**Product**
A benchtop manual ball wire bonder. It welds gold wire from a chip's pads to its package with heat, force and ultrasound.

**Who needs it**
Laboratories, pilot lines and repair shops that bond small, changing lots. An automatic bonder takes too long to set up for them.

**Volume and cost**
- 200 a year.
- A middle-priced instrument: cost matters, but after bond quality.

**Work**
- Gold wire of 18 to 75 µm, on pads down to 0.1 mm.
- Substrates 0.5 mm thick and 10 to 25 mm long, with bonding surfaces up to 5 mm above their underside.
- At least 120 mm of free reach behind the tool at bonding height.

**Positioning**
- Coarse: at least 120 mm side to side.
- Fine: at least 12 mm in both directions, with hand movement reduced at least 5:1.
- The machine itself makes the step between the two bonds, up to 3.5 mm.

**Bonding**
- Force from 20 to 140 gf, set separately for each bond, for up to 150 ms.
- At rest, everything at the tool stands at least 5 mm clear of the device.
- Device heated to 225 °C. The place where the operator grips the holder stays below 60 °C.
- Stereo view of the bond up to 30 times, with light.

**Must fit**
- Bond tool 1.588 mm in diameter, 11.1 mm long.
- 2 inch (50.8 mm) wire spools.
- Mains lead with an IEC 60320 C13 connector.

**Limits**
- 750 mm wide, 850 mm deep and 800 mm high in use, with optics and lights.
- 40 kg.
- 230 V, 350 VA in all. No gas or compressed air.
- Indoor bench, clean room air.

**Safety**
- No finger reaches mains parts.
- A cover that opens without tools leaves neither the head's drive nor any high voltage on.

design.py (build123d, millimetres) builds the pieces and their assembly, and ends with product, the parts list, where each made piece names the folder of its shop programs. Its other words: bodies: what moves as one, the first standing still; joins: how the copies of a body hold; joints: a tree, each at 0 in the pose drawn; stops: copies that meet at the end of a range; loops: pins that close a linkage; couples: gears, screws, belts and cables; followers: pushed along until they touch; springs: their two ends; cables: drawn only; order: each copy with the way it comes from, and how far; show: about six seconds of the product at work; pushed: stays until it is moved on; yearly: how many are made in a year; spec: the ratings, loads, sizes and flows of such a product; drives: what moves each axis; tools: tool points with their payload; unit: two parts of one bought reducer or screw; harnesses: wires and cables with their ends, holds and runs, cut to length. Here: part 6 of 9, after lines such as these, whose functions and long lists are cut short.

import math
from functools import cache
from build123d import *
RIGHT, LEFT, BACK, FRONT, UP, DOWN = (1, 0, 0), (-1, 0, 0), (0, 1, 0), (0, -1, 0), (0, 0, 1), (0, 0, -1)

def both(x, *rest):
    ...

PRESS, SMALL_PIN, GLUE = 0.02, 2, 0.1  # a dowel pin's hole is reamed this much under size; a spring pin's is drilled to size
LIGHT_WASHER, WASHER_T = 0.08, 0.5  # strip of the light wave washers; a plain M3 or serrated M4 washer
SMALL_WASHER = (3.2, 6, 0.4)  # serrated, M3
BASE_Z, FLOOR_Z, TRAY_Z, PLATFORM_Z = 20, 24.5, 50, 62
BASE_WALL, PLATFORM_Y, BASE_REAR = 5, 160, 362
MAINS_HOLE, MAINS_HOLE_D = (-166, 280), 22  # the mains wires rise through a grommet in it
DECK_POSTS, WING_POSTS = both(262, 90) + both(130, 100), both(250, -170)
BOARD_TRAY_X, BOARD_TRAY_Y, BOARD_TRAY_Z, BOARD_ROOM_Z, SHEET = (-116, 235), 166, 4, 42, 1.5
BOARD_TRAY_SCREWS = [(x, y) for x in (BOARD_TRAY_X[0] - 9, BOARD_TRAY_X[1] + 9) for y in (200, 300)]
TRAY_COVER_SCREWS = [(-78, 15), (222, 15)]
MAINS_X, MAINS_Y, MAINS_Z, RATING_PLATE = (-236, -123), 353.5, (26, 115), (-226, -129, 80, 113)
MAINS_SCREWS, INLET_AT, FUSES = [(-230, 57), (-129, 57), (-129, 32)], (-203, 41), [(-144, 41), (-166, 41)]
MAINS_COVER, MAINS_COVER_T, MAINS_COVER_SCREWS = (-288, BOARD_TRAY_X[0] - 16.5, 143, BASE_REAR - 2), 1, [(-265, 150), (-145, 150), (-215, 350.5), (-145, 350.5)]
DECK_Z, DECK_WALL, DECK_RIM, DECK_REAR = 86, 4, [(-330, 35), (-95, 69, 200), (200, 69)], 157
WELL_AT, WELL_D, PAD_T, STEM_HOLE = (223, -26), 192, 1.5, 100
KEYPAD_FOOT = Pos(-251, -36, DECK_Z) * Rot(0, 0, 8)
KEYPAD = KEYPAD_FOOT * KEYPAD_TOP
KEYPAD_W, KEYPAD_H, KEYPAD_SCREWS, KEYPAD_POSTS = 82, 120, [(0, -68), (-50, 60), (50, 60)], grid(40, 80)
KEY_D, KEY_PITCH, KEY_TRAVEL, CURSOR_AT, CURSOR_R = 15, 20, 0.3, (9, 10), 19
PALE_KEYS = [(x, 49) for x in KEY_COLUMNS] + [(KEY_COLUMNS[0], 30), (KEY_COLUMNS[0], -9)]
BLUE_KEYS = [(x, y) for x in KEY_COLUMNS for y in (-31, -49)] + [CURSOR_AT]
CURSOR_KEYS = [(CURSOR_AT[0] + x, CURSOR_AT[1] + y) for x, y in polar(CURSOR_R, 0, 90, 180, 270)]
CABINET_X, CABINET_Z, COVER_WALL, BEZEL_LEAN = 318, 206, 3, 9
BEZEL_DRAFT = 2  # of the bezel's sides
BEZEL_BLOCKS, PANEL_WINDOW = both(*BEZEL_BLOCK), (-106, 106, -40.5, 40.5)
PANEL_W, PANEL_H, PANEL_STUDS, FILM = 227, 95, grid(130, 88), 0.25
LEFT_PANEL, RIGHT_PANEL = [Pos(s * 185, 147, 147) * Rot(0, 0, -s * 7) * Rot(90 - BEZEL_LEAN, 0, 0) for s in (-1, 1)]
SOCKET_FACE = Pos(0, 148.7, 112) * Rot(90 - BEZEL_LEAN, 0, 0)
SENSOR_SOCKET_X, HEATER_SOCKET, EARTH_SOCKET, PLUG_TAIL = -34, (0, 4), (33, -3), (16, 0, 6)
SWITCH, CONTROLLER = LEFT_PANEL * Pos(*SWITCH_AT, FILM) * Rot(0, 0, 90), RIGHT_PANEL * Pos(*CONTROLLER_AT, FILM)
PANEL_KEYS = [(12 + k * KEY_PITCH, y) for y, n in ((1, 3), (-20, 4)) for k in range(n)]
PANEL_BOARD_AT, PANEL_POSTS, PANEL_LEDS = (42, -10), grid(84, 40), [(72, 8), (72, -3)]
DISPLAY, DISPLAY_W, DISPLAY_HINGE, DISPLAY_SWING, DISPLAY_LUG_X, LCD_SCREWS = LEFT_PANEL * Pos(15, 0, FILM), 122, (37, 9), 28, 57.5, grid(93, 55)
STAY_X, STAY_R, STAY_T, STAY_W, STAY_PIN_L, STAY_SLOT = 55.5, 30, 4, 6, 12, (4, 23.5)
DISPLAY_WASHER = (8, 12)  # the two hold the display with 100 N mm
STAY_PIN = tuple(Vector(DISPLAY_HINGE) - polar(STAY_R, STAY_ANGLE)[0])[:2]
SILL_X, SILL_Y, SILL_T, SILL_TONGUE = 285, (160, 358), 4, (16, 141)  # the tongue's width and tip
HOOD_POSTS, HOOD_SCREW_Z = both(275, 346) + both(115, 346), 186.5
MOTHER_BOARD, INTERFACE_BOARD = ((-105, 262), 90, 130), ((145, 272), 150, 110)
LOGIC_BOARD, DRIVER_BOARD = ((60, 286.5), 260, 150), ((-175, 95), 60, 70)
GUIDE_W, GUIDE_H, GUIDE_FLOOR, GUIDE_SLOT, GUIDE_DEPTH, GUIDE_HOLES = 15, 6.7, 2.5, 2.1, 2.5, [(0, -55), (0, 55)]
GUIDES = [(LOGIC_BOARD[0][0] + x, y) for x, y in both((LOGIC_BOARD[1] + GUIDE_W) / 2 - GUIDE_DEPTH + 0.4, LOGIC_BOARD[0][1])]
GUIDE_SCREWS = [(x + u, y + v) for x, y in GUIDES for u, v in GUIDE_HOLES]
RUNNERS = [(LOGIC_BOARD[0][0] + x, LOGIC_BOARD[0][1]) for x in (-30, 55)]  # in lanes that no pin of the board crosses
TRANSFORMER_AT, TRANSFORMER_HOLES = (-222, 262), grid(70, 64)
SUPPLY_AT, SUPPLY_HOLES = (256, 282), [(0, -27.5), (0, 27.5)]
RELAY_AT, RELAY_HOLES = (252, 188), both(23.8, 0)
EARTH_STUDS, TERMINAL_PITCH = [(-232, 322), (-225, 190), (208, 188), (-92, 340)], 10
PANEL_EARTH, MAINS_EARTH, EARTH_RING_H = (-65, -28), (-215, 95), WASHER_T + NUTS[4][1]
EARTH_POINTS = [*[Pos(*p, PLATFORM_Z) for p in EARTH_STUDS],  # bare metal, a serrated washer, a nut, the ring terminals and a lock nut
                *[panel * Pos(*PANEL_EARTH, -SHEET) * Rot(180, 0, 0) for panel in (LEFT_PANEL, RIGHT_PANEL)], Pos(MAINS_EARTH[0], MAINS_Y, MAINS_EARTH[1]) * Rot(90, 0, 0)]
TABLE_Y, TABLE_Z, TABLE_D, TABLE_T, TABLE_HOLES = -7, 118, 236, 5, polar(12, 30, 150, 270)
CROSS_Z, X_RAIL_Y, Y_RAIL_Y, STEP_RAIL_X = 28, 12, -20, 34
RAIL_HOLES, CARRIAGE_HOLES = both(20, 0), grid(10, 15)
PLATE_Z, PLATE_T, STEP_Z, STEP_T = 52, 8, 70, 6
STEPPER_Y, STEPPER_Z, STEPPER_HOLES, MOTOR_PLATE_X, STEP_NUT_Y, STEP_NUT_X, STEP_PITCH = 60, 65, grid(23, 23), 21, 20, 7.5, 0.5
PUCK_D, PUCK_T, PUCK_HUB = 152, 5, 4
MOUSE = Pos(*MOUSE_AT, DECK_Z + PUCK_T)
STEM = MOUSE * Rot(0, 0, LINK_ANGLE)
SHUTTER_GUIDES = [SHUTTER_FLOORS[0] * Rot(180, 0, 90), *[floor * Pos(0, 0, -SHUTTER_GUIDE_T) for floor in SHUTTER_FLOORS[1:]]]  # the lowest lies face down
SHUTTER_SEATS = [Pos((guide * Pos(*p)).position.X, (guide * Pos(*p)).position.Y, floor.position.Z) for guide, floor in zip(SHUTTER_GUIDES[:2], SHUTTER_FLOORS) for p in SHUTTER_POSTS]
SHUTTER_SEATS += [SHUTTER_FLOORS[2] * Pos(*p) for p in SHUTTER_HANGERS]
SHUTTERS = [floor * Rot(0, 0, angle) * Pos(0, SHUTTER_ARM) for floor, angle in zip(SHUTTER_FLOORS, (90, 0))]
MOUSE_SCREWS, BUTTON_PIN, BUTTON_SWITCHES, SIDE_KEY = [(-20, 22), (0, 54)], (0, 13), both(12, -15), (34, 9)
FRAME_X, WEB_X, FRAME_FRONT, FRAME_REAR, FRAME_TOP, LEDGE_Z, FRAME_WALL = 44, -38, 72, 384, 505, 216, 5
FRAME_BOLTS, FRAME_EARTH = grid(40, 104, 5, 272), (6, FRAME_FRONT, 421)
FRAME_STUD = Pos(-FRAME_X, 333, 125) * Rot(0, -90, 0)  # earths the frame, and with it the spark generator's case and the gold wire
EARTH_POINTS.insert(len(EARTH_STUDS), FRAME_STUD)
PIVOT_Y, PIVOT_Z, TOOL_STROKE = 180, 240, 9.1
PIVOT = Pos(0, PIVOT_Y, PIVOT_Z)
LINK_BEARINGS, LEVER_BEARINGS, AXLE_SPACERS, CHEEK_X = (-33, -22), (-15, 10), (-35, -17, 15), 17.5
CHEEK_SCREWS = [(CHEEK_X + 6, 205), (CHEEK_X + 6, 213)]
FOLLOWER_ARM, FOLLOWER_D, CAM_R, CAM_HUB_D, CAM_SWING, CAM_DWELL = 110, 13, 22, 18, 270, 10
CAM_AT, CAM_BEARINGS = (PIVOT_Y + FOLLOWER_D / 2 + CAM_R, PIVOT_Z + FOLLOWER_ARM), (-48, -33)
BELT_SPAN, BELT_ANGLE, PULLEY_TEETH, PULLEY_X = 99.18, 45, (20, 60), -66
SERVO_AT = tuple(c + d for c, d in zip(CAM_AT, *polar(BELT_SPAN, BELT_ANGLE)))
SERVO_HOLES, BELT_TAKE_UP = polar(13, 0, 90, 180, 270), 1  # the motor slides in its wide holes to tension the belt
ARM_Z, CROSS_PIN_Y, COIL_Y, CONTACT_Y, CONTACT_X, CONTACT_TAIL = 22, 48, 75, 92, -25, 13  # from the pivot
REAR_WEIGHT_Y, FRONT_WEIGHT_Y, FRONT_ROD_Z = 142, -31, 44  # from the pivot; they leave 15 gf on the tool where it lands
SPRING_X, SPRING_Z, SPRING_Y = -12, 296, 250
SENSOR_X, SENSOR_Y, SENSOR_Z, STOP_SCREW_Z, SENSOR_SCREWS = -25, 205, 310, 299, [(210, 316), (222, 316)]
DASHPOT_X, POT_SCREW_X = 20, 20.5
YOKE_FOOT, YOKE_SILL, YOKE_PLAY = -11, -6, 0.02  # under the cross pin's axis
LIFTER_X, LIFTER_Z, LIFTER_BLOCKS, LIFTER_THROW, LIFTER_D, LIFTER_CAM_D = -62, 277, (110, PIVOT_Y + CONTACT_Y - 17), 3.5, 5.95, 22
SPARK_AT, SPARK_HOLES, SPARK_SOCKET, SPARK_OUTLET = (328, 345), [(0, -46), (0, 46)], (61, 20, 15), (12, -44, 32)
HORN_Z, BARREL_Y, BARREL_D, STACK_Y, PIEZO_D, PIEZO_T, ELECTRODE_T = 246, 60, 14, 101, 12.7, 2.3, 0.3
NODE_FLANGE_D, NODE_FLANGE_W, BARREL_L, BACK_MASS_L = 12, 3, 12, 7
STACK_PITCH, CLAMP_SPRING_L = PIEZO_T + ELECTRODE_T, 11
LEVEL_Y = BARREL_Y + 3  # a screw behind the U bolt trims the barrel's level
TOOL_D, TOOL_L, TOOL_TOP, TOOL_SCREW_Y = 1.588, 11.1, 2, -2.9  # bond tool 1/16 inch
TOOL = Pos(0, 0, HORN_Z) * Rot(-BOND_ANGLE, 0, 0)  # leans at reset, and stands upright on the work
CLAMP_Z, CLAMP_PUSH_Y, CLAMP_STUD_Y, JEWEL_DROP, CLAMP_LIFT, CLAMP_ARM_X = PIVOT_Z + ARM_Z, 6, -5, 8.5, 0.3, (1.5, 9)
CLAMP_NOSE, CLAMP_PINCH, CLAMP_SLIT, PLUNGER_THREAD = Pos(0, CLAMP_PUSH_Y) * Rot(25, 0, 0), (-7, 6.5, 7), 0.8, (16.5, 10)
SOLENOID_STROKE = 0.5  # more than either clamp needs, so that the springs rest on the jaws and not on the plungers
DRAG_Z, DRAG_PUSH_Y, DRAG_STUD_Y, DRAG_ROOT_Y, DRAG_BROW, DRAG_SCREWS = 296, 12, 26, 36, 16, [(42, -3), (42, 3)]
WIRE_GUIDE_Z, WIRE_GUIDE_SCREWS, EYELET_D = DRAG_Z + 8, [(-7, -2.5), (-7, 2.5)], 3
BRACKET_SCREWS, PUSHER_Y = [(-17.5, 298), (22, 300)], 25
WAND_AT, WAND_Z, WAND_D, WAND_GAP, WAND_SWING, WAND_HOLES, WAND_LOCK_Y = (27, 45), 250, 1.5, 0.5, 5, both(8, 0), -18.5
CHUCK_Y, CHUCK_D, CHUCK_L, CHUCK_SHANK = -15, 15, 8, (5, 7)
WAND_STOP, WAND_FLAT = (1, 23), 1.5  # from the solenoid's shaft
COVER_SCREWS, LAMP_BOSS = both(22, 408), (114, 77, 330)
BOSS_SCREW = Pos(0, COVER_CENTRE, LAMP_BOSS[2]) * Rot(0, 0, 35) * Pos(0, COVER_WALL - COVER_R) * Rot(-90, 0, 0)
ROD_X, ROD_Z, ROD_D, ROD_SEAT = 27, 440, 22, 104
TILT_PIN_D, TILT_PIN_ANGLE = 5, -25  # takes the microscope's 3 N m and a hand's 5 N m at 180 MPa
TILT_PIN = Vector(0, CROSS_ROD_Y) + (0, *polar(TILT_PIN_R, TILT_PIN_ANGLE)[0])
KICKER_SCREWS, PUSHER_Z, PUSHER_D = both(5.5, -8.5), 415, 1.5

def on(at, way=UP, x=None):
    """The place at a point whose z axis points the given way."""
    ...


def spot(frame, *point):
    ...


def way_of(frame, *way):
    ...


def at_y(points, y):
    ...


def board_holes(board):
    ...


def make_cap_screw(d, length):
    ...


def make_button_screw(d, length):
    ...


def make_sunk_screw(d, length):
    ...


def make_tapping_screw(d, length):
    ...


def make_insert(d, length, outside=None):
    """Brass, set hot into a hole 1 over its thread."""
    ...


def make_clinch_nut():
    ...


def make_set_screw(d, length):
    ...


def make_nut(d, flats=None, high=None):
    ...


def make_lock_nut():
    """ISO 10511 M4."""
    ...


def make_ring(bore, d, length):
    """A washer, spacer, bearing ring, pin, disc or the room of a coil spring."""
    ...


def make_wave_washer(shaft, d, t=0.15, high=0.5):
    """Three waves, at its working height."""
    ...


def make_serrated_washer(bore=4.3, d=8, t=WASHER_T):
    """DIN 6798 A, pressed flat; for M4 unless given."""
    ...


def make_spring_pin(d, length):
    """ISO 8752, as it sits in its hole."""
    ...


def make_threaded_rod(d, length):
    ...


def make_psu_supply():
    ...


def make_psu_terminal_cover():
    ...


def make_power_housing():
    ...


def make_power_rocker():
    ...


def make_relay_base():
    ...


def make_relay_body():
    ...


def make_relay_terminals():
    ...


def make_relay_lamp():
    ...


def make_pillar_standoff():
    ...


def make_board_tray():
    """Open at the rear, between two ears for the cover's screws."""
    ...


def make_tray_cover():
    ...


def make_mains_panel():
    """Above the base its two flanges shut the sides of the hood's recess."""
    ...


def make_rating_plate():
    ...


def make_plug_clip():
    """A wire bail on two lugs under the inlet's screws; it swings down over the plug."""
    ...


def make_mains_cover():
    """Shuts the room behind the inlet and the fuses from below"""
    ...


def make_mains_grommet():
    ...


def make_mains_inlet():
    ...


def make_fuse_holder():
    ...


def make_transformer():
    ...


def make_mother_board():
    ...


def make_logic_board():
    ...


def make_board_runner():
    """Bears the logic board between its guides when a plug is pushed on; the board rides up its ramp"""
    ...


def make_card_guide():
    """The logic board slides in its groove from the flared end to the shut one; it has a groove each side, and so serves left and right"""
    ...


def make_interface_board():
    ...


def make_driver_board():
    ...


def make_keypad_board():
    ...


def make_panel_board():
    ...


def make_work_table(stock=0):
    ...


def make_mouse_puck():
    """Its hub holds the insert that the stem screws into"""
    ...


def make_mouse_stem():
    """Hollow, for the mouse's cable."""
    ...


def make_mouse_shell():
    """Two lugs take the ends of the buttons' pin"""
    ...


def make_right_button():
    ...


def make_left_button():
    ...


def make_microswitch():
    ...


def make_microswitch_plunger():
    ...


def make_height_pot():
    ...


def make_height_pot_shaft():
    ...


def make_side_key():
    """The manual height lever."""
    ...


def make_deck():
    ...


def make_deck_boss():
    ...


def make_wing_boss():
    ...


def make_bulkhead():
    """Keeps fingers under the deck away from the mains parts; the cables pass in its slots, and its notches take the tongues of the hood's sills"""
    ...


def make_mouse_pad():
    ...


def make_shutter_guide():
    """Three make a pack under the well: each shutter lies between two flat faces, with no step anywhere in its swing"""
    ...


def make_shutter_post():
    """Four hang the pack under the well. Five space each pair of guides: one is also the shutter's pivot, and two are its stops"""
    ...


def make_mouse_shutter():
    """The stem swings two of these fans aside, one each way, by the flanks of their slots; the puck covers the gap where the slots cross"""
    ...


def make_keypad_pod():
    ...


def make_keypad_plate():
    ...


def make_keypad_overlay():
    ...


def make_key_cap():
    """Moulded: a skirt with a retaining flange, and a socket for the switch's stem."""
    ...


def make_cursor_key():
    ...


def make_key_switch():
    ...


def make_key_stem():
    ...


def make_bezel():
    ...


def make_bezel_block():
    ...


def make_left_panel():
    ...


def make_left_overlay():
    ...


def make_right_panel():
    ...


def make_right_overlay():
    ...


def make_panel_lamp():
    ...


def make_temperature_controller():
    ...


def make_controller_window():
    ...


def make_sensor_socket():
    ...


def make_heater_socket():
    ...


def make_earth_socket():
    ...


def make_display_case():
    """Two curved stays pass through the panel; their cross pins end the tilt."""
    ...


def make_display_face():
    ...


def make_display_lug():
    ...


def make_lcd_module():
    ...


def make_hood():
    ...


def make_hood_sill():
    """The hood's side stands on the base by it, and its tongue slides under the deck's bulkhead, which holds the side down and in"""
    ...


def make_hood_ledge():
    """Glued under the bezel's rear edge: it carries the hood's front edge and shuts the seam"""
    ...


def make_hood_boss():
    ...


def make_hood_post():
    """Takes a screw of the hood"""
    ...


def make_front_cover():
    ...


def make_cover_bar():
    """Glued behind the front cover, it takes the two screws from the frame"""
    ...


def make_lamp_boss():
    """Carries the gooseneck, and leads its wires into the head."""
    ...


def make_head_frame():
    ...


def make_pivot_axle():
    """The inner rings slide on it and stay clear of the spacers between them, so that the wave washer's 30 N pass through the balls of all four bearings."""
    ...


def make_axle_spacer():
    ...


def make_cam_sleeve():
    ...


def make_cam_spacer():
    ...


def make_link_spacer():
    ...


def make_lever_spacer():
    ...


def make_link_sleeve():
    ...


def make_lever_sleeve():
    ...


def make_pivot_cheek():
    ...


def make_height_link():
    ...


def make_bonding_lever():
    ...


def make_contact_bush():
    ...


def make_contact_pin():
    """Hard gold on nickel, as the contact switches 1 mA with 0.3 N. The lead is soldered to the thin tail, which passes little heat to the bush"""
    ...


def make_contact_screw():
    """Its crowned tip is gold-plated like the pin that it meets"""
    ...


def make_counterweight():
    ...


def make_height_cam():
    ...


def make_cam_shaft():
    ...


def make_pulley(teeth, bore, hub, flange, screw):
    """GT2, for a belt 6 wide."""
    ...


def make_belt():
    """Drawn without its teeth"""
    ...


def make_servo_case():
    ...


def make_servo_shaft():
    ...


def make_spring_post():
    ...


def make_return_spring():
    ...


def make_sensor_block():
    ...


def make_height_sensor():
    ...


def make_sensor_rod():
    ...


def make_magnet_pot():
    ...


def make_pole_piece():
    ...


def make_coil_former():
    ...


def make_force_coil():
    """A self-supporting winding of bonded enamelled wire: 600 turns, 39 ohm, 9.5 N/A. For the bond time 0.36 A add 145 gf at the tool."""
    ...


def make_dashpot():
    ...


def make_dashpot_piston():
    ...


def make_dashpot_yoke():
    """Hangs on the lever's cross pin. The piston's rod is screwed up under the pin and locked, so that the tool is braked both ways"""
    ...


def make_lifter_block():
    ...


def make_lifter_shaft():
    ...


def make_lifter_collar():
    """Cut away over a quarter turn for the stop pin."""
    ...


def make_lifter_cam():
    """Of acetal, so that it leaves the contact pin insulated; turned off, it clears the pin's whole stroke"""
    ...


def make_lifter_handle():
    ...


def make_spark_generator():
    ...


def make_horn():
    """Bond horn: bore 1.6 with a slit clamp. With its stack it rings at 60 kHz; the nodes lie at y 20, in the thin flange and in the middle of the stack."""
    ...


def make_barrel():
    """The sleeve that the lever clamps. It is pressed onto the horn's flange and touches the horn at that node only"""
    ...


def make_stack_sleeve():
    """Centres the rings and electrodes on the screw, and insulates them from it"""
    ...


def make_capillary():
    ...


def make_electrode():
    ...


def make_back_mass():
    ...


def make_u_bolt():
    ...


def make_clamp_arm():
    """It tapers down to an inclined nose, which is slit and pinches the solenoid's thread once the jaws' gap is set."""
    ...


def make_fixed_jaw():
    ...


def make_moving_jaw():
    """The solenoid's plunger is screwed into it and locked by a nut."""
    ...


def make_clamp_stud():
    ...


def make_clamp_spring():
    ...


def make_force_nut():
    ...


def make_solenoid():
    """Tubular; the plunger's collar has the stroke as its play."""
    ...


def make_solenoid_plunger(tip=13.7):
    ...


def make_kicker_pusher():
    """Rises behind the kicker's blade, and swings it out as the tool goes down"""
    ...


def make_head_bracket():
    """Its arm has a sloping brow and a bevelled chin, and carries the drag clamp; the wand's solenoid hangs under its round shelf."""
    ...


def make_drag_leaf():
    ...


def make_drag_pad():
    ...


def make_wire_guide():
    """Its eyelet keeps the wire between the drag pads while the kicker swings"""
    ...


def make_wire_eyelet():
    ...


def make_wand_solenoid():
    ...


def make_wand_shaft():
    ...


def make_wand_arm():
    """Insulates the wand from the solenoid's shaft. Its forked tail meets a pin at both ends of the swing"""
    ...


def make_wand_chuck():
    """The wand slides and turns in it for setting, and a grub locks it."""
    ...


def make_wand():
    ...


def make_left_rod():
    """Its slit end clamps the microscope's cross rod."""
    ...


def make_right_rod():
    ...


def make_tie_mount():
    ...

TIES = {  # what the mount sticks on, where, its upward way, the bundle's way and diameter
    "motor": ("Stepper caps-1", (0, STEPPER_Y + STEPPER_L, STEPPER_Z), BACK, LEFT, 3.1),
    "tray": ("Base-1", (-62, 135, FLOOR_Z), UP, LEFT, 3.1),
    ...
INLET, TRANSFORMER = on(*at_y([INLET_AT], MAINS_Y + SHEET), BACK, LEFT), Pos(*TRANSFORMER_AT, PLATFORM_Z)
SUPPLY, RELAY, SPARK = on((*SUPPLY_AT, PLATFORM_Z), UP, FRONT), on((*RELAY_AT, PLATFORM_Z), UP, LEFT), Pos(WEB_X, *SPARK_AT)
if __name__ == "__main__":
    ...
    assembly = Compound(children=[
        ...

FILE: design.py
        *[on((u, TABLE_Y + v, STEP_Z), DOWN) * make_cap_screw(4, 14) for u, v in TABLE_HOLES],  # Table post screw
        *[on((x + v, y + u, STEP_Z + STEP_T), UP) * make_cap_screw(3, 8) for x, y in both(STEP_RAIL_X, TABLE_Y) for u, v in CARRIAGE_HOLES],  # Slide screw
        *[on(p, UP) * make_cap_screw(3, 12) for p in both(STEP_NUT_X, STEP_NUT_Y, STEP_Z + STEP_T)],  # Step nut screw
        # Head: cam drive:
        Location() * make_head_frame(),  # Head frame-1
        on((CAM_BEARINGS[0], *CAM_AT), RIGHT) * make_ring(8, 10.6, 5),  # Bearing inner-1
        on((CAM_BEARINGS[0], *CAM_AT), RIGHT) * make_ring(10.7, 16, 5),  # Bearing outer-1
        on((CAM_BEARINGS[1], *CAM_AT), LEFT) * make_cam_spacer(),  # Cam spacer-1
        on((CAM_BEARINGS[1], *CAM_AT), LEFT) * make_cam_sleeve(),  # Cam sleeve-1
        on((CAM_BEARINGS[1], *CAM_AT), RIGHT) * make_ring(8, 10.6, 5),  # Bearing inner-2
        on((CAM_BEARINGS[1], *CAM_AT), RIGHT) * make_ring(10.7, 16, 5),  # Bearing outer-2
        on((0, *CAM_AT), RIGHT, BACK) * make_cam_shaft(),  # Cam shaft-1
        on((CAM_BEARINGS[0], *CAM_AT), LEFT) * make_axle_spacer(),  # Axle spacer-1

        on((PULLEY_X, *CAM_AT), RIGHT, BACK) * make_pulley(PULLEY_TEETH[1], 8, 20, 42, 4),  # Cam pulley-1
        on((PULLEY_X + 3.5, CAM_AT[0], CAM_AT[1] + 8.5), UP) * make_set_screw(4, 5),  # Cam grub-1
        on((WEB_X, *SERVO_AT), LEFT, BACK) * make_servo_case(),  # Servo case-1
        on((WEB_X, *SERVO_AT), LEFT, BACK) * make_servo_shaft(),  # Servo shaft-1
        *[on((-FRAME_X, SERVO_AT[0] + u, SERVO_AT[1] + v), LEFT) * make_ring(3.2, 7, WASHER_T) for u, v in SERVO_HOLES],  # Plain washer
        *[on((-FRAME_X - WASHER_T, SERVO_AT[0] + u, SERVO_AT[1] + v), LEFT) * make_cap_screw(3, 10) for u, v in SERVO_HOLES],  # Motor screw
        on((PULLEY_X, *SERVO_AT), RIGHT, BACK) * make_pulley(PULLEY_TEETH[0], 5, 16, 16, 3),  # Servo pulley-1
        on((PULLEY_X + 3.5, SERVO_AT[0], SERVO_AT[1] + 7.5), UP) * make_set_screw(3, 5),  # Shaft grub-1
        on((PULLEY_X + 11.5, *CAM_AT), RIGHT, BACK) * Rot(0, 0, BELT_ANGLE) * make_belt(),  # Belt-1
        # Head: height link and bonding lever:
        on(PIVOT.position, RIGHT) * make_pivot_axle(),  # Pivot axle-1
        on(spot(PIVOT, AXLE_SPACERS[0], 0), RIGHT) * make_axle_spacer(),  # Axle spacer-2
        PIVOT * make_height_link(),  # Height link-1
        on(spot(PIVOT, LINK_BEARINGS[0], 0), RIGHT) * make_ring(8, 10.6, 5),  # Bearing inner-3
        on(spot(PIVOT, LINK_BEARINGS[0], 0), RIGHT) * make_ring(10.7, 16, 5),  # Bearing outer-3
        on(spot(PIVOT, LINK_BEARINGS[1], 0), LEFT) * make_link_sleeve(),  # Link sleeve-1
        on(spot(PIVOT, LINK_BEARINGS[1], 0), LEFT) * make_link_spacer(),  # Link spacer-1
        on(spot(PIVOT, LINK_BEARINGS[1], 0), RIGHT) * make_ring(8, 10.6, 5),  # Bearing inner-4
        on(spot(PIVOT, LINK_BEARINGS[1], 0), RIGHT) * make_ring(10.7, 16, 5),  # Bearing outer-4
        on(spot(PIVOT, -21, 0, FOLLOWER_ARM), RIGHT) * make_ring(4.1, 6.5, 1),  # Follower shim-1
        on(spot(PIVOT, -20, 0, FOLLOWER_ARM), RIGHT) * make_ring(4, 6.9, 5),  # Follower inner-1
        on(spot(PIVOT, -20, 0, FOLLOWER_ARM), RIGHT) * make_ring(7.0, 13, 5),  # Follower outer-1
        on(spot(PIVOT, -15, 0, FOLLOWER_ARM), RIGHT) * make_cap_screw(4, 14),  # Follower screw-1
        on((-21, PIVOT_Y, SPRING_Z), RIGHT) * make_spring_post(),  # Spring post-1
        on(spot(PIVOT, CONTACT_X, CONTACT_Y, ARM_Z + 27), UP) * make_contact_screw(),  # Contact screw-1
        on(spot(PIVOT, CONTACT_X, CONTACT_Y, 42), UP) * make_nut(4),  # Plain nut-1
        on((-21, *CAM_AT), RIGHT, BACK) * make_height_cam(),  # Height cam-1
        on((-9.5, CAM_AT[0], CAM_AT[1] + 8.5), UP) * make_set_screw(4, 5),  # Cam grub-2
        on((-21, SPRING_Y, SPRING_Z), RIGHT) * make_spring_post(),  # Spring post-2
        on((SPRING_X, PIVOT_Y + 1.5, SPRING_Z), BACK) * make_return_spring(),  # Return spring-1
        Pos(SENSOR_X, SENSOR_Y, SENSOR_Z) * make_sensor_block(),  # Sensor block-1
        on((SENSOR_X, SENSOR_Y - 3, SENSOR_Z), BACK) * make_height_sensor(),  # Height sensor-1
        on((SENSOR_X, PIVOT_Y + 7, SENSOR_Z), BACK) * make_sensor_rod(),  # Sensor rod-1
        on((SENSOR_X + 8.985, SENSOR_Y + 11, SENSOR_Z), RIGHT) * make_set_screw(3, 4),  # Small grub-1
        on((SENSOR_X, PIVOT_Y + 32, STOP_SCREW_Z), BACK) * make_set_screw(4, 25),  # Stop screw-1
        *[on((-FRAME_X, *p), LEFT) * make_cap_screw(3, 12) for p in SENSOR_SCREWS],  # Sensor screw
        on(spot(PIVOT, AXLE_SPACERS[1], 0), RIGHT) * make_axle_spacer(),  # Axle spacer-3
        PIVOT * make_bonding_lever(),  # Bonding lever-1
        on(spot(PIVOT, LEVER_BEARINGS[0], 0), RIGHT) * make_ring(8, 10.6, 5),  # Bearing inner-5
        on(spot(PIVOT, LEVER_BEARINGS[0], 0), RIGHT) * make_ring(10.7, 16, 5),  # Bearing outer-5
        on(spot(PIVOT, LEVER_BEARINGS[1], 0), LEFT) * make_lever_sleeve(),  # Lever sleeve-1
        on(spot(PIVOT, LEVER_BEARINGS[1], 0), LEFT) * make_lever_spacer(),  # Lever spacer-1
        on(spot(PIVOT, LEVER_BEARINGS[1], 0), RIGHT) * make_ring(8, 10.6, 5),  # Bearing inner-6
        on(spot(PIVOT, LEVER_BEARINGS[1], 0), RIGHT) * make_ring(10.7, 16, 5),  # Bearing outer-6
        on(spot(PIVOT, -8, CROSS_PIN_Y, ARM_Z), RIGHT) * make_ring(0, 4, 32),  # Cross pin-1
        on(spot(PIVOT, 0, CONTACT_Y, ARM_Z), RIGHT) * make_contact_bush(),  # Contact bush-1
        on(spot(PIVOT, 0, CONTACT_Y, ARM_Z), RIGHT) * make_contact_pin(),  # Contact pin-1
        on(spot(PIVOT, 0, 170, ARM_Z), BACK) * make_threaded_rod(5, 70),  # Weight rod-1
        on(spot(PIVOT, 0, -80, FRONT_ROD_Z), FRONT) * make_threaded_rod(5, 70),  # Weight rod-2
        on(spot(PIVOT, 0, REAR_WEIGHT_Y, ARM_Z), BACK) * make_counterweight(),  # Counterweight-1
        on(spot(PIVOT, 0, FRONT_WEIGHT_Y, FRONT_ROD_Z), FRONT) * make_counterweight(),  # Counterweight-2
        on(spot(PIVOT, 0, REAR_WEIGHT_Y + 20, ARM_Z), BACK) * make_nut(5),  # Weight nut-1
        on(spot(PIVOT, 0, FRONT_WEIGHT_Y - 20, FRONT_ROD_Z), FRONT) * make_nut(5),  # Weight nut-2
        PIVOT * Pos(0, COIL_Y, ARM_Z - 6) * make_coil_former(),  # Coil former-1
        PIVOT * Pos(0, COIL_Y, ARM_Z - 34) * make_force_coil(),  # Force coil-1
        on(spot(PIVOT, 0, COIL_Y, ARM_Z + 6), UP) * make_cap_screw(3, 20),  # Coil screw-1
        # Transducer and wire clamp:
        Pos(0, 0, HORN_Z) * make_horn(),  # Horn-1
        on((0, BARREL_Y, HORN_Z), BACK) * make_barrel(),  # Barrel-1
        on((0, STACK_Y, HORN_Z), BACK) * make_stack_sleeve(),  # Stack sleeve-1
        on((0, STACK_Y, HORN_Z), BACK) * make_ring(5.1, PIEZO_D, PIEZO_T),  # Piezo ring-1
        on((0, STACK_Y + PIEZO_T, HORN_Z), BACK, RIGHT) * make_electrode(),  # Electrode-1
        on((0, STACK_Y + STACK_PITCH, HORN_Z), BACK) * make_ring(5.1, PIEZO_D, PIEZO_T),  # Piezo ring-2
        on((0, STACK_Y + STACK_PITCH + PIEZO_T, HORN_Z), BACK, LEFT) * make_electrode(),  # Electrode-2
        on((0, STACK_Y + 2 * STACK_PITCH, HORN_Z), BACK) * make_ring(5.1, PIEZO_D, PIEZO_T),  # Piezo ring-3
        on((0, STACK_Y + 2 * STACK_PITCH + PIEZO_T, HORN_Z), BACK, RIGHT) * make_electrode(),  # Electrode-3
        on((0, STACK_Y + 3 * STACK_PITCH, HORN_Z), BACK) * make_ring(5.1, PIEZO_D, PIEZO_T),  # Piezo ring-4
        on((0, STACK_Y + 3 * STACK_PITCH + PIEZO_T, HORN_Z), BACK, LEFT) * make_electrode(),  # Electrode-4
        on((0, STACK_Y + 4 * STACK_PITCH, HORN_Z), BACK) * make_back_mass(),  # Back mass-1
        on((0, STACK_Y + 4 * STACK_PITCH + BACK_MASS_L, HORN_Z), BACK) * make_cap_screw(4, 25),  # Stack screw-1
        TOOL * Pos(0, 0, TOOL_TOP - TOOL_L) * make_capillary(),  # Capillary-1
        on((-1.5, TOOL_SCREW_Y, HORN_Z), LEFT) * make_cap_screw(1.6, 3),  # Tool screw-1
        Pos(0, BARREL_Y, HORN_Z) * make_u_bolt(),  # U bolt-1
        *[on(p, UP) * make_nut(3) for p in both(BARREL_D / 2 + 1.5, BARREL_Y, CLAMP_Z + 6)],  # Saddle nut
        Pos(0, LEVEL_Y, HORN_Z + BARREL_D / 2 + 20) * make_set_screw(3, 20),  # Levelling screw-1
        Pos(0, LEVEL_Y, CLAMP_Z + 6) * make_nut(3),  # Saddle nut-3
        Pos(0, 0, CLAMP_Z) * make_clamp_arm(),  # Clamp arm-1
        *[on((x, BARREL_Y - 18, CLAMP_Z), FRONT) * make_cap_screw(3, 12) for x in CLAMP_ARM_X],  # Clamp arm screw
        Pos(0, 0, CLAMP_Z) * CLAMP_NOSE * Pos(*CLAMP_PINCH) * make_cap_screw(3, 12),  # Clamp arm screw-3
        on((-11, CLAMP_PUSH_Y, CLAMP_Z), RIGHT) * make_solenoid(),  # Clamp solenoid-1
        on((SOLENOID_STROKE - CLAMP_LIFT - 11, CLAMP_PUSH_Y, CLAMP_Z), RIGHT) * make_solenoid_plunger(PLUNGER_THREAD[0]),  # Clamp plunger-1
        Pos(-3, 0, CLAMP_Z) * make_fixed_jaw(),  # Fixed jaw-1
        on((-0.5, CLAMP_STUD_Y, CLAMP_Z), RIGHT) * make_clamp_stud(),  # Clamp stud-1
        on((-0.5, 0, CLAMP_Z - JEWEL_DROP), RIGHT) * make_ring(0, 2.5, 0.5),  # Jewel-1
        Pos(0.5, 0, CLAMP_Z) * make_moving_jaw(),  # Moving jaw-1
        on((3, CLAMP_PUSH_Y, CLAMP_Z), RIGHT) * make_nut(2),  # Jaw nut-1
        on((0, 0, CLAMP_Z - JEWEL_DROP), RIGHT) * make_ring(0, 2.5, 0.5),  # Jewel-2
        on((3, CLAMP_STUD_Y, CLAMP_Z), RIGHT) * make_clamp_spring(),  # Clamp spring-1
        on((3 + CLAMP_SPRING_L, CLAMP_STUD_Y, CLAMP_Z), RIGHT) * make_force_nut(),  # Force nut-1
        Pos(0, PUSHER_Y, CLAMP_Z) * make_kicker_pusher(),  # Kicker pusher-1
        on(spot(PIVOT, AXLE_SPACERS[2], 0), RIGHT) * make_axle_spacer(),  # Axle spacer-4
        on(spot(PIVOT, CHEEK_X, 0), LEFT) * make_wave_washer(8, 14),  # Preload washer-1
        PIVOT * make_pivot_cheek(),  # Pivot cheek-1
        *[on((*p, LEDGE_Z + 10), UP) * make_cap_screw(4, 16) for p in CHEEK_SCREWS],  # Bracket screw
        # Force magnet, dashpot and tool lifter:
        Pos(0, PIVOT_Y + COIL_Y, LEDGE_Z) * make_magnet_pot(),  # Magnet pot-1
        Pos(0, PIVOT_Y + COIL_Y, LEDGE_Z + 6) * make_ring(0, 18, 8),  # Force magnet-1
        Pos(0, PIVOT_Y + COIL_Y, LEDGE_Z + 14) * make_pole_piece(),  # Pole piece-1
        *[on(p, DOWN) * make_cap_screw(3, 10) for p in both(POT_SCREW_X, PIVOT_Y + COIL_Y, LEDGE_Z - 10)],  # Pot screw
        Pos(DASHPOT_X, PIVOT_Y + CROSS_PIN_Y, LEDGE_Z) * Rot(0, 0, 60) * make_dashpot(),  # Dashpot-1
        Pos(DASHPOT_X, PIVOT_Y + CROSS_PIN_Y, LEDGE_Z) * make_dashpot_piston(),  # Dashpot piston-1
        Pos(spot(PIVOT, DASHPOT_X, CROSS_PIN_Y, ARM_Z)) * make_dashpot_yoke(),  # Dashpot yoke-1
        on(spot(PIVOT, DASHPOT_X, CROSS_PIN_Y, ARM_Z + YOKE_FOOT), DOWN) * make_nut(3),  # Saddle nut-4
        on((DASHPOT_X, PIVOT_Y + CROSS_PIN_Y, LEDGE_Z - 7), DOWN) * make_cap_screw(4, 12),  # Dashpot screw-1
        Pos(LIFTER_X, 0, LIFTER_Z) * make_lifter_shaft(),  # Lifter shaft-1
        Pos(LIFTER_X, LIFTER_BLOCKS[1], LIFTER_Z) * make_lifter_collar(),  # Lifter collar-1
        Pos(LIFTER_X, LIFTER_BLOCKS[0], LIFTER_Z) * make_lifter_block(),  # Lifter block-1
        Pos(LIFTER_X, LIFTER_BLOCKS[1], LIFTER_Z) * make_lifter_block(),  # Lifter block-2
        on((LIFTER_X + 8, LIFTER_BLOCKS[1] - 4, LIFTER_Z), BACK) * make_ring(0, 3, 12),  # Lifter stop pin-1
        on((LIFTER_X, LIFTER_BLOCKS[1] + 10, LIFTER_Z), BACK) * make_wave_washer(6, 12),  # Lifter washer-1
        Pos(LIFTER_X, LIFTER_BLOCKS[1] + 10.5, LIFTER_Z) * make_lifter_cam(),  # Lifter cam-1
        on((LIFTER_X, LIFTER_BLOCKS[1] + 17, LIFTER_Z + 8.98), UP) * make_set_screw(4, 6),  # Lifter grub-1
        *[on((LIFTER_X - 7, y + 5, LIFTER_Z + v), LEFT) * make_cap_screw(4, 30) for y in LIFTER_BLOCKS for v in (-9, 9)],  # Lifter screw
        # Drag clamp, wand and spark generator:
        Pos(0, 0, DRAG_Z) * make_head_bracket(),  # Head bracket-1
        *[on(p, FRONT) * make_cap_screw(4, 16) for p in at_y(BRACKET_SCREWS, FRAME_FRONT - 8)],  # Bracket screw
        on((-11, DRAG_PUSH_Y, DRAG_Z), RIGHT) * make_solenoid(),  # Drag solenoid-1
        on((-11, DRAG_PUSH_Y, DRAG_Z), RIGHT) * make_solenoid_plunger(),  # Drag plunger-1
        on((-3, 0, DRAG_Z), RIGHT) * make_drag_pad(),  # Drag pad-1
        Pos(3, 0, DRAG_Z) * make_drag_leaf(),  # Drag leaf-1
        on((0, 0, DRAG_Z), RIGHT) * make_drag_pad(),  # Drag pad-2
        *[on((3.3, y, DRAG_Z + z), RIGHT) * make_cap_screw(2, 6) for y, z in DRAG_SCREWS],  # Leaf screw
        on((-0.5, DRAG_STUD_Y, DRAG_Z), RIGHT) * make_clamp_stud(),  # Clamp stud-2
        on((3.3, DRAG_STUD_Y, DRAG_Z), RIGHT) * make_clamp_spring(),  # Clamp spring-2
        on((3.3 + CLAMP_SPRING_L, DRAG_STUD_Y, DRAG_Z), RIGHT) * make_force_nut(),  # Force nut-2
        Pos(0, 0, WIRE_GUIDE_Z) * make_wire_guide(),  # Wire guide-1
        Pos(0, 0, WIRE_GUIDE_Z) * make_wire_eyelet(),  # Wire eyelet-1
        *[Pos(*p, WIRE_GUIDE_Z + SHEET) * make_cap_screw(2, 5) for p in WIRE_GUIDE_SCREWS],  # Tab screw
        Pos(*WAND_AT, DRAG_Z - 12) * make_wand_solenoid(),  # Wand solenoid-1
        Pos(*WAND_AT, DRAG_Z - 12) * make_wand_shaft(),  # Wand shaft-1
        Pos(*WAND_AT, WAND_Z) * make_wand_arm(),  # Wand arm-1
        Pos(*WAND_AT, WAND_Z) * on((0, CHUCK_Y, 0), FRONT, DOWN) * make_wand_chuck(),  # Wand chuck-1
        Pos(*WAND_AT, WAND_Z) * make_wand(),  # Wand-1
        Pos(*WAND_AT, WAND_Z) * on((WAND_FLAT + 5, 0, 0), RIGHT) * make_set_screw(3, 5),  # Shaft grub-2
        Pos(*WAND_AT, WAND_Z) * on((0, WAND_LOCK_Y, -WAND_D / 2 - 5), DOWN) * make_set_screw(3, 5),  # Shaft grub-3
        on((CLAMP_PINCH[0], PUSHER_Y, CLAMP_Z - PUSHER_D / 2 - 5), DOWN) * make_set_screw(3, 5),  # Shaft grub-4
        *[on((WAND_AT[0] + u, WAND_AT[1], DRAG_Z - 7), UP) * make_cap_screw(3, 10) for u, _ in WAND_HOLES],  # Wand screw
        Pos(*WAND_AT) * Pos(*WAND_STOP, WAND_Z - 4) * make_ring(0, 4, 50),  # Wand stop pin-1
        Pos(WEB_X, *SPARK_AT) * make_spark_generator(),  # Spark generator-1
        *[on((WEB_X + 2 + WASHER_T, SPARK_AT[0], SPARK_AT[1] + v), RIGHT) * make_cap_screw(4, 8) for _, v in SPARK_HOLES],  # Unit screw
        *[on((*p, PLATFORM_Z + 10), UP) * make_cap_screw(8, 25) for p in FRAME_BOLTS],  # Frame bolt
        # Electrics:
        Pos(*TRANSFORMER_AT, PLATFORM_Z) * make_transformer(),  # Transformer-1
        *[on(Vector(*TRANSFORMER_AT, PLATFORM_Z + 2) + p, UP) * make_cap_screw(4, 8) for p in TRANSFORMER_HOLES],  # Unit screw
        on((*SUPPLY_AT, PLATFORM_Z), UP, FRONT) * make_psu_supply(),  # Spark supply-1
        on((*SUPPLY_AT, PLATFORM_Z), UP, FRONT) * make_psu_terminal_cover(),  # Supply terminal cover-1
        *[on(Vector(*SUPPLY_AT, PLATFORM_Z - 4.5) + p, DOWN) * make_cap_screw(3, 6) for p in SUPPLY_HOLES],  # Supply screw
        RELAY * make_relay_base(),  # Relay base-1
        RELAY * make_relay_body(),  # Heater relay-1
        RELAY * make_relay_terminals(),  # Relay terminals-1
        RELAY * make_relay_lamp(),  # Relay lamp-1
        *[on(Vector(*RELAY_AT, PLATFORM_Z + 3) + p, UP) * make_cap_screw(4, 8) for p in RELAY_HOLES],  # Unit screw
        *[on((*p, PLATFORM_Z - BASE_WALL), DOWN) * make_cap_screw(4, 16) for p in EARTH_STUDS],  # Earth stud
        FRAME_STUD * on((0, 0, -FRAME_WALL), DOWN) * make_cap_screw(4, 16),  # Earth stud-5
        *[place * Pos(0, 0, -SHEET) * make_ring(0, 4, 12) for place in EARTH_POINTS[5:]],  # Panel earth stud
        *[place * make_serrated_washer() for place in EARTH_POINTS],  # Earth washer
        *[on((WEB_X + 2, SPARK_AT[0], SPARK_AT[1] + v), RIGHT) * make_serrated_washer() for _, v in SPARK_HOLES],  # Earth washer
        *[place * Pos(0, 0, WASHER_T) * make_nut(4) for place in EARTH_POINTS],  # Earth nut
        *[place * Pos(0, 0, EARTH_RING_H) * make_lock_nut() for place in EARTH_POINTS],  # Earth lock nut
        *[on(at, up) * make_tie_mount() for _, at, up, *_ in TIES.values()],  # Tie mount
        *[Pos(*p, PLATFORM_Z) * make_pillar_standoff() for p in board_holes(MOTHER_BOARD)],  # Board standoff
        Pos(*MOTHER_BOARD[0], PLATFORM_Z + 10) * make_mother_board(),  # Mother board-1
        *[on((*p, PLATFORM_Z + 11.6), UP) * make_button_screw(3, 6) for p in board_holes(MOTHER_BOARD)],  # Board screw
        *[Pos(*p, PLATFORM_Z) * make_pillar_standoff() for p in board_holes(INTERFACE_BOARD)],  # Board standoff
        Pos(*INTERFACE_BOARD[0], PLATFORM_Z + 10) * make_interface_board(),  # Interface board-1
        *[on((*p, PLATFORM_Z + 11.6), UP) * make_button_screw(3, 6) for p in board_holes(INTERFACE_BOARD)],  # Board screw
        *[Pos(*p, CROSS_Z) * make_pillar_standoff() for p in board_holes(DRIVER_BOARD)],  # Board standoff
        Pos(*DRIVER_BOARD[0], CROSS_Z + 10) * make_driver_board(),  # Driver board-1
        *[on((*p, CROSS_Z + 11.6), UP) * make_button_screw(3, 6) for p in board_holes(DRIVER_BOARD)],  # Board screw
        Location() * make_board_tray(),  # Board tray-1
        *[Pos(*p, BOARD_TRAY_Z) * make_ring(3, 4.2, 8) for p in GUIDE_SCREWS],  # Clinch standoff
        *[Pos(*p, BOARD_TRAY_Z + SHEET) * make_card_guide() for p in GUIDES],  # Card guide
        *[Pos(*p, BOARD_TRAY_Z + SHEET) * make_board_runner() for p in RUNNERS],  # Board runner
        *[on(p, FRONT) * make_clinch_nut() for p in at_y(TRAY_COVER_SCREWS, BASE_REAR - SHEET)],  # Tray nut
        Pos(*LOGIC_BOARD[0], BOARD_TRAY_Z + SHEET + GUIDE_FLOOR) * make_logic_board(),  # Logic board-1
        *[on((*p, BOARD_TRAY_Z + SHEET + GUIDE_H), UP) * make_button_screw(3, 6) for p in GUIDE_SCREWS],  # Board screw
        *[on((*p, BASE_Z - SHEET), DOWN) * make_button_screw(4, 10) for p in BOARD_TRAY_SCREWS],  # Tray screw
        Pos(0, BASE_REAR, 0) * make_tray_cover(),  # Tray cover-1
        *[on(p, BACK) * make_button_screw(3, 6) for p in at_y(TRAY_COVER_SCREWS, BASE_REAR + SHEET)],  # Rear screw
        Pos(0, MAINS_Y, 0) * make_mains_panel(),  # Mains panel-1
        Pos(0, MAINS_Y + SHEET, 0) * make_rating_plate(),  # Rating plate-1
        INLET * make_mains_inlet(),  # Mains inlet-1
        INLET * Pos(0, 0, 3) * make_plug_clip(),  # Plug clip-1
        *[INLET * Pos(u, 0, 3.6) * make_button_screw(3, 6) for u in (20, -20)],  # Rear screw
        *[on(p, BACK, RIGHT) * make_fuse_holder() for p in at_y(FUSES, MAINS_Y + SHEET)],  # Fuse holder
        *[on(p, FRONT) * make_nut(12, 14, 3) for p in at_y(FUSES, MAINS_Y)],  # Panel nut
        *[on(p, BACK) * make_button_screw(3, 6) for p in at_y(MAINS_SCREWS, MAINS_Y + SHEET)],  # Rear screw
        Pos(0, 0, BASE_Z) * make_mains_cover(),  # Mains cover-1
        Pos(*MAINS_HOLE, PLATFORM_Z) * make_mains_grommet(),  # Mains grommet-1
        *[on((*p, BASE_Z - MAINS_COVER_T), DOWN) * make_button_screw(3, 6) for p in MAINS_COVER_SCREWS],  # Rear screw
        *[Pos(*p, PLATFORM_Z + 11) * make_threaded_rod(6, 20) for p in HOOD_POSTS],  # Hood stud
        *[Pos(*p, PLATFORM_Z) * make_hood_post() for p in HOOD_POSTS],  # Hood post
        # Deck and keypad:
        Location() * make_deck(),  # Deck-1
        *[Pos(*p, TRAY_Z) * make_deck_boss() for p in DECK_POSTS],  # Deck boss
        *[Pos(*p, TRAY_Z) * make_wing_boss() for p in WING_POSTS],  # Wing boss
        *[on((*p, TRAY_Z), DOWN) * make_insert(5, 10) for p in DECK_POSTS + WING_POSTS],  # Deck insert
        Pos(*WELL_AT, DECK_Z - PAD_T) * make_mouse_pad(),  # Mouse pad-1
        *[place * make_shutter_guide() for place in SHUTTER_GUIDES],  # Shutter guide
        *[place * make_shutter_post() for place in SHUTTER_SEATS],  # Shutter post
        *[place * make_mouse_shutter() for place in SHUTTERS],  # Mouse shutter
        Location() * make_bulkhead(),  # Bulkhead-1
        KEYPAD * make_keypad_plate(),  # Keypad plate-1
        *[KEYPAD * on((*p, 0), DOWN) * make_ring(3, 4.2, 8) for p in KEYPAD_POSTS],  # Clinch standoff
        KEYPAD * make_keypad_overlay(),  # Keypad overlay-1
        *[KEYPAD * Pos(*p) * make_key_cap() for p in PALE_KEYS],  # Key cap
        *[KEYPAD * Pos(*p) * make_key_cap() for p in BLUE_KEYS],  # Blue key cap
        *[KEYPAD * Pos(*CURSOR_AT) * Rot(0, 0, a) * make_cursor_key() for a in range(0, 360, 90)],  # Cursor key
        KEYPAD * Pos(0, 0, -9.6) * make_keypad_board(),  # Keypad board-1
        *[KEYPAD * Pos(*p, -8) * make_key_switch() for p in PALE_KEYS + BLUE_KEYS + CURSOR_KEYS],  # Keypad switch
        *[KEYPAD * Pos(*p, -8) * make_key_stem() for p in PALE_KEYS + BLUE_KEYS + CURSOR_KEYS],  # Key stem
        *[on(spot(KEYPAD, *p, -9.6), way_of(KEYPAD, *DOWN)) * make_button_screw(3, 6) for p in KEYPAD_POSTS],  # Board screw
        KEYPAD_FOOT * make_keypad_pod(),  # Keypad pod-1
        *[on(spot(KEYPAD_FOOT, *p), DOWN) * make_insert(3, 4) for p in KEYPAD_SCREWS],  # Keypad insert
        *[on(spot(KEYPAD_FOOT, *p, -DECK_WALL), DOWN) * make_button_screw(3, 8) for p in KEYPAD_SCREWS],  # Keypad screw
        *[on((*p, TRAY_Z - 8), DOWN) * make_cap_screw(5, 20) for p in DECK_POSTS + WING_POSTS],  # Deck screw
        # Bezel and panels:
        Location() * make_bezel(),  # Bezel-1

        Location() * make_hood_ledge(),  # Hood ledge-1
        *[Pos(x, y, DECK_Z) * Rot(0, 0, -math.copysign(BEZEL_DRAFT, x)) * make_bezel_block() for x, y in BEZEL_BLOCKS],  # Bezel block
        *[on((*p, DECK_Z), DOWN) * make_insert(4, 8) for p in BEZEL_BLOCKS],  # Bezel insert
        LEFT_PANEL * make_left_panel(),  # Left panel-1
        *[LEFT_PANEL * on((*p, 0), DOWN) * make_ring(0, 3, 10) for p in PANEL_STUDS],  # Panel stud
        LEFT_PANEL * make_left_overlay(),  # Left overlay-1
        SWITCH * make_power_housing(),  # Power switch-1
        SWITCH * make_power_rocker(),  # Power rocker-1
        DISPLAY * make_display_case(),  # Display case-1
        DISPLAY * Pos(0, 0, 16) * make_display_face(),  # Display face-1
        DISPLAY * Pos(0, 0, 6.9) * make_lcd_module(),  # LCD module-1
        *[on(spot(DISPLAY, *p, 5.3), way_of(LEFT_PANEL, *DOWN)) * make_tapping_screw(2.2, 6.5) for p in LCD_SCREWS],  # LCD screw
        *[DISPLAY * Pos(*p) * make_display_lug() for p in both(DISPLAY_LUG_X, DISPLAY_HINGE[0])],  # Display lug
        *[DISPLAY * on((side * (DISPLAY_LUG_X - 4), *DISPLAY_HINGE), (side, 0, 0)) * make_wave_washer(*DISPLAY_WASHER) for side in (-1, 1)],  # Display washer
        DISPLAY * on((-DISPLAY_W / 2, *DISPLAY_HINGE), RIGHT) * make_spring_pin(3, 16),  # Display pin-1
        DISPLAY * on((DISPLAY_W / 2, *DISPLAY_HINGE), LEFT) * make_spring_pin(3, 16),  # Display pin-2
        *[on(spot(DISPLAY, *p, -SHEET - FILM), way_of(LEFT_PANEL, *DOWN)) * make_tapping_screw(2.9, 6.5) for p in both(DISPLAY_LUG_X, DISPLAY_HINGE[0] - 1)],  # Lug screw
        *[DISPLAY * on((x - STAY_PIN_L / 2, *STAY_PIN), RIGHT) * make_spring_pin(SMALL_PIN, STAY_PIN_L) for x in (-STAY_X, STAY_X)],  # Stay pin
        *[on(spot(LEFT_PANEL, *p, -SHEET - COVER_WALL), way_of(LEFT_PANEL, *DOWN)) * make_nut(3) for p in PANEL_STUDS],  # Stud nut
        RIGHT_PANEL * make_right_panel(),  # Right panel-1
        *[RIGHT_PANEL * on((*p, 0), DOWN) * make_ring(0, 3, 10) for p in PANEL_STUDS],  # Panel stud
        *[RIGHT_PANEL * Pos(*PANEL_BOARD_AT) * on((*p, 0), DOWN) * make_ring(3, 4.2, 8) for p in PANEL_POSTS],  # Clinch standoff
        RIGHT_PANEL * make_right_overlay(),  # Right overlay-1
        CONTROLLER * make_temperature_controller(),  # Temperature controller-1
        CONTROLLER * make_controller_window(),  # Controller window-1
        *[RIGHT_PANEL * Pos(*p) * make_key_cap() for p in PANEL_KEYS],  # Key cap
        RIGHT_PANEL * Pos(*PANEL_BOARD_AT, -9.6) * make_panel_board(),  # Panel board-1
        *[RIGHT_PANEL * Pos(*p, -8) * make_key_switch() for p in PANEL_KEYS],  # Panel switch
        *[RIGHT_PANEL * Pos(*p, -8) * make_key_stem() for p in PANEL_KEYS],  # Key stem
        *[RIGHT_PANEL * Pos(*p, -8) * make_panel_lamp() for p in PANEL_LEDS],  # Panel lamp
        *[on(spot(RIGHT_PANEL * Pos(*PANEL_BOARD_AT), *p, -9.6), way_of(RIGHT_PANEL, *DOWN)) * make_button_screw(3, 6) for p in PANEL_POSTS],  # Board screw
        *[on(spot(RIGHT_PANEL, *p, -SHEET - COVER_WALL), way_of(RIGHT_PANEL, *DOWN)) * make_nut(3) for p in PANEL_STUDS],  # Stud nut
        SOCKET_FACE * Pos(SENSOR_SOCKET_X, 0, -0.2) * make_sensor_socket(),  # Sensor socket-1
        SOCKET_FACE * Pos(*HEATER_SOCKET, -0.2) * make_heater_socket(),  # Heater socket-1
        SOCKET_FACE * on((*HEATER_SOCKET, -COVER_WALL), DOWN) * make_nut(12, 14, 3),  # Panel nut-3
        SOCKET_FACE * Pos(*EARTH_SOCKET, -0.2) * make_earth_socket(),  # Earth socket-1
        SOCKET_FACE * on((*EARTH_SOCKET, -COVER_WALL), DOWN) * make_nut(7, 10, 2),  # Small panel nut-1
        *[on((*p, DECK_Z - DECK_WALL), DOWN) * make_button_screw(4, 12) for p in BEZEL_BLOCKS],  # Bezel screw
        Location() * make_hood(),  # Hood-1
        *[Pos(0, 0, PLATFORM_Z + SILL_T / 2) * Rot(0, angle, 0) * make_hood_sill() for angle in (0, 180)],  # Hood sill
        *[on((x, y + 6, HOOD_SCREW_Z), BACK) * make_hood_boss() for x, y in HOOD_POSTS],  # Hood boss
        *[on((x, y + 10, HOOD_SCREW_Z), BACK) * make_button_screw(4, 12) for x, y in HOOD_POSTS],  # Hood screw
        Pos(0, TABLE_Y, TABLE_Z) * make_work_table(),  # Work table-1
        *[on((u, TABLE_Y + v, TABLE_Z), UP) * make_sunk_screw(4, 12) for u, v in TABLE_HOLES],  # Sunk screw
        # Mouse:
        MOUSE * make_mouse_puck(),  # Mouse puck-1
        STEM * make_mouse_stem(),  # Mouse stem-1
        MOUSE * Pos(0, 0, PUCK_HUB) * make_insert(10, 9, 13),  # Large insert-1
        MOUSE * Pos(*BUTTON_SWITCHES[0], -2) * make_microswitch(),  # Microswitch-1
        MOUSE * Pos(*BUTTON_SWITCHES[0], -2) * make_microswitch_plunger(),  # Microswitch plunger-1
        MOUSE * Pos(*BUTTON_SWITCHES[1], -2) * make_microswitch(),  # Microswitch-2
        MOUSE * Pos(*BUTTON_SWITCHES[1], -2) * make_microswitch_plunger(),  # Microswitch plunger-2
        MOUSE * make_mouse_shell(),  # Mouse shell-1
        MOUSE * on((23, *SIDE_KEY), RIGHT, BACK) * make_height_pot(),  # Height pot-1
        MOUSE * on((23, *SIDE_KEY), RIGHT, BACK) * make_height_pot_shaft(),  # Height pot shaft-1
        MOUSE * on((26, *SIDE_KEY), RIGHT, BACK) * make_nut(7, 10, 2),  # Small panel nut-2
        MOUSE * Pos(23, *SIDE_KEY) * make_side_key(),  # Side key-1
        MOUSE * make_left_button(),  # Left button-1
        MOUSE * make_right_button(),  # Right button-1
        MOUSE * on((-25, *BUTTON_PIN), RIGHT) * make_ring(0, SMALL_PIN, 50),  # Button pin-1
        *[on(spot(MOUSE, *p, -2), DOWN) * make_tapping_screw(2.9, 9.5) for p in MOUSE_SCREWS],  # Mouse screw
        # Head covers:
        on(FRAME_EARTH, FRONT) * make_serrated_washer(*SMALL_WASHER),  # Small earth washer-1
        on(FRAME_EARTH, FRONT) * Pos(0, 0, SMALL_WASHER[2]) * make_button_screw(3, 6),  # Earth screw-1
        Location() * make_front_cover(),  # Front cover-1
        Location() * make_cover_bar(),  # Cover bar-1
        *[on(p, BACK) * make_insert(4, 6) for p in at_y(COVER_SCREWS, FRAME_FRONT)],  # Cover insert
        Location() * make_lamp_boss(),  # Lamp boss-1
        BOSS_SCREW * make_tapping_screw(2.9, 9.5),  # Boss screw-1
        on(LAMP_BOSS, RIGHT) * make_insert(10, 9, 13),  # Large insert-2
        *[on(p, BACK) * make_cap_screw(4, 14) for p in at_y(COVER_SCREWS, FRAME_FRONT + 8)],  # Cover screw
        Pos(LIFTER_X, 57, LIFTER_Z) * make_lifter_handle(),  # Lifter handle-1
        on((LIFTER_X, 61, LIFTER_Z + 6.98), UP) * make_set_screw(3, 4),  # Small grub-2
        Pos(-ROD_X, 0, ROD_Z) * make_left_rod(),  # Left rod-1
        on(TILT_PIN + (5 - ROD_X, 0, ROD_Z), LEFT) * make_ring(0, TILT_PIN_D, 20),  # Tilt stop pin-1
        Pos(ROD_X, 0, ROD_Z) * make_right_rod(),  # Right rod-1
        *[on(p, BACK) * make_cap_screw(8, 20) for p in both(ROD_X, ROD_SEAT + 8, ROD_Z)],  # Rod bolt
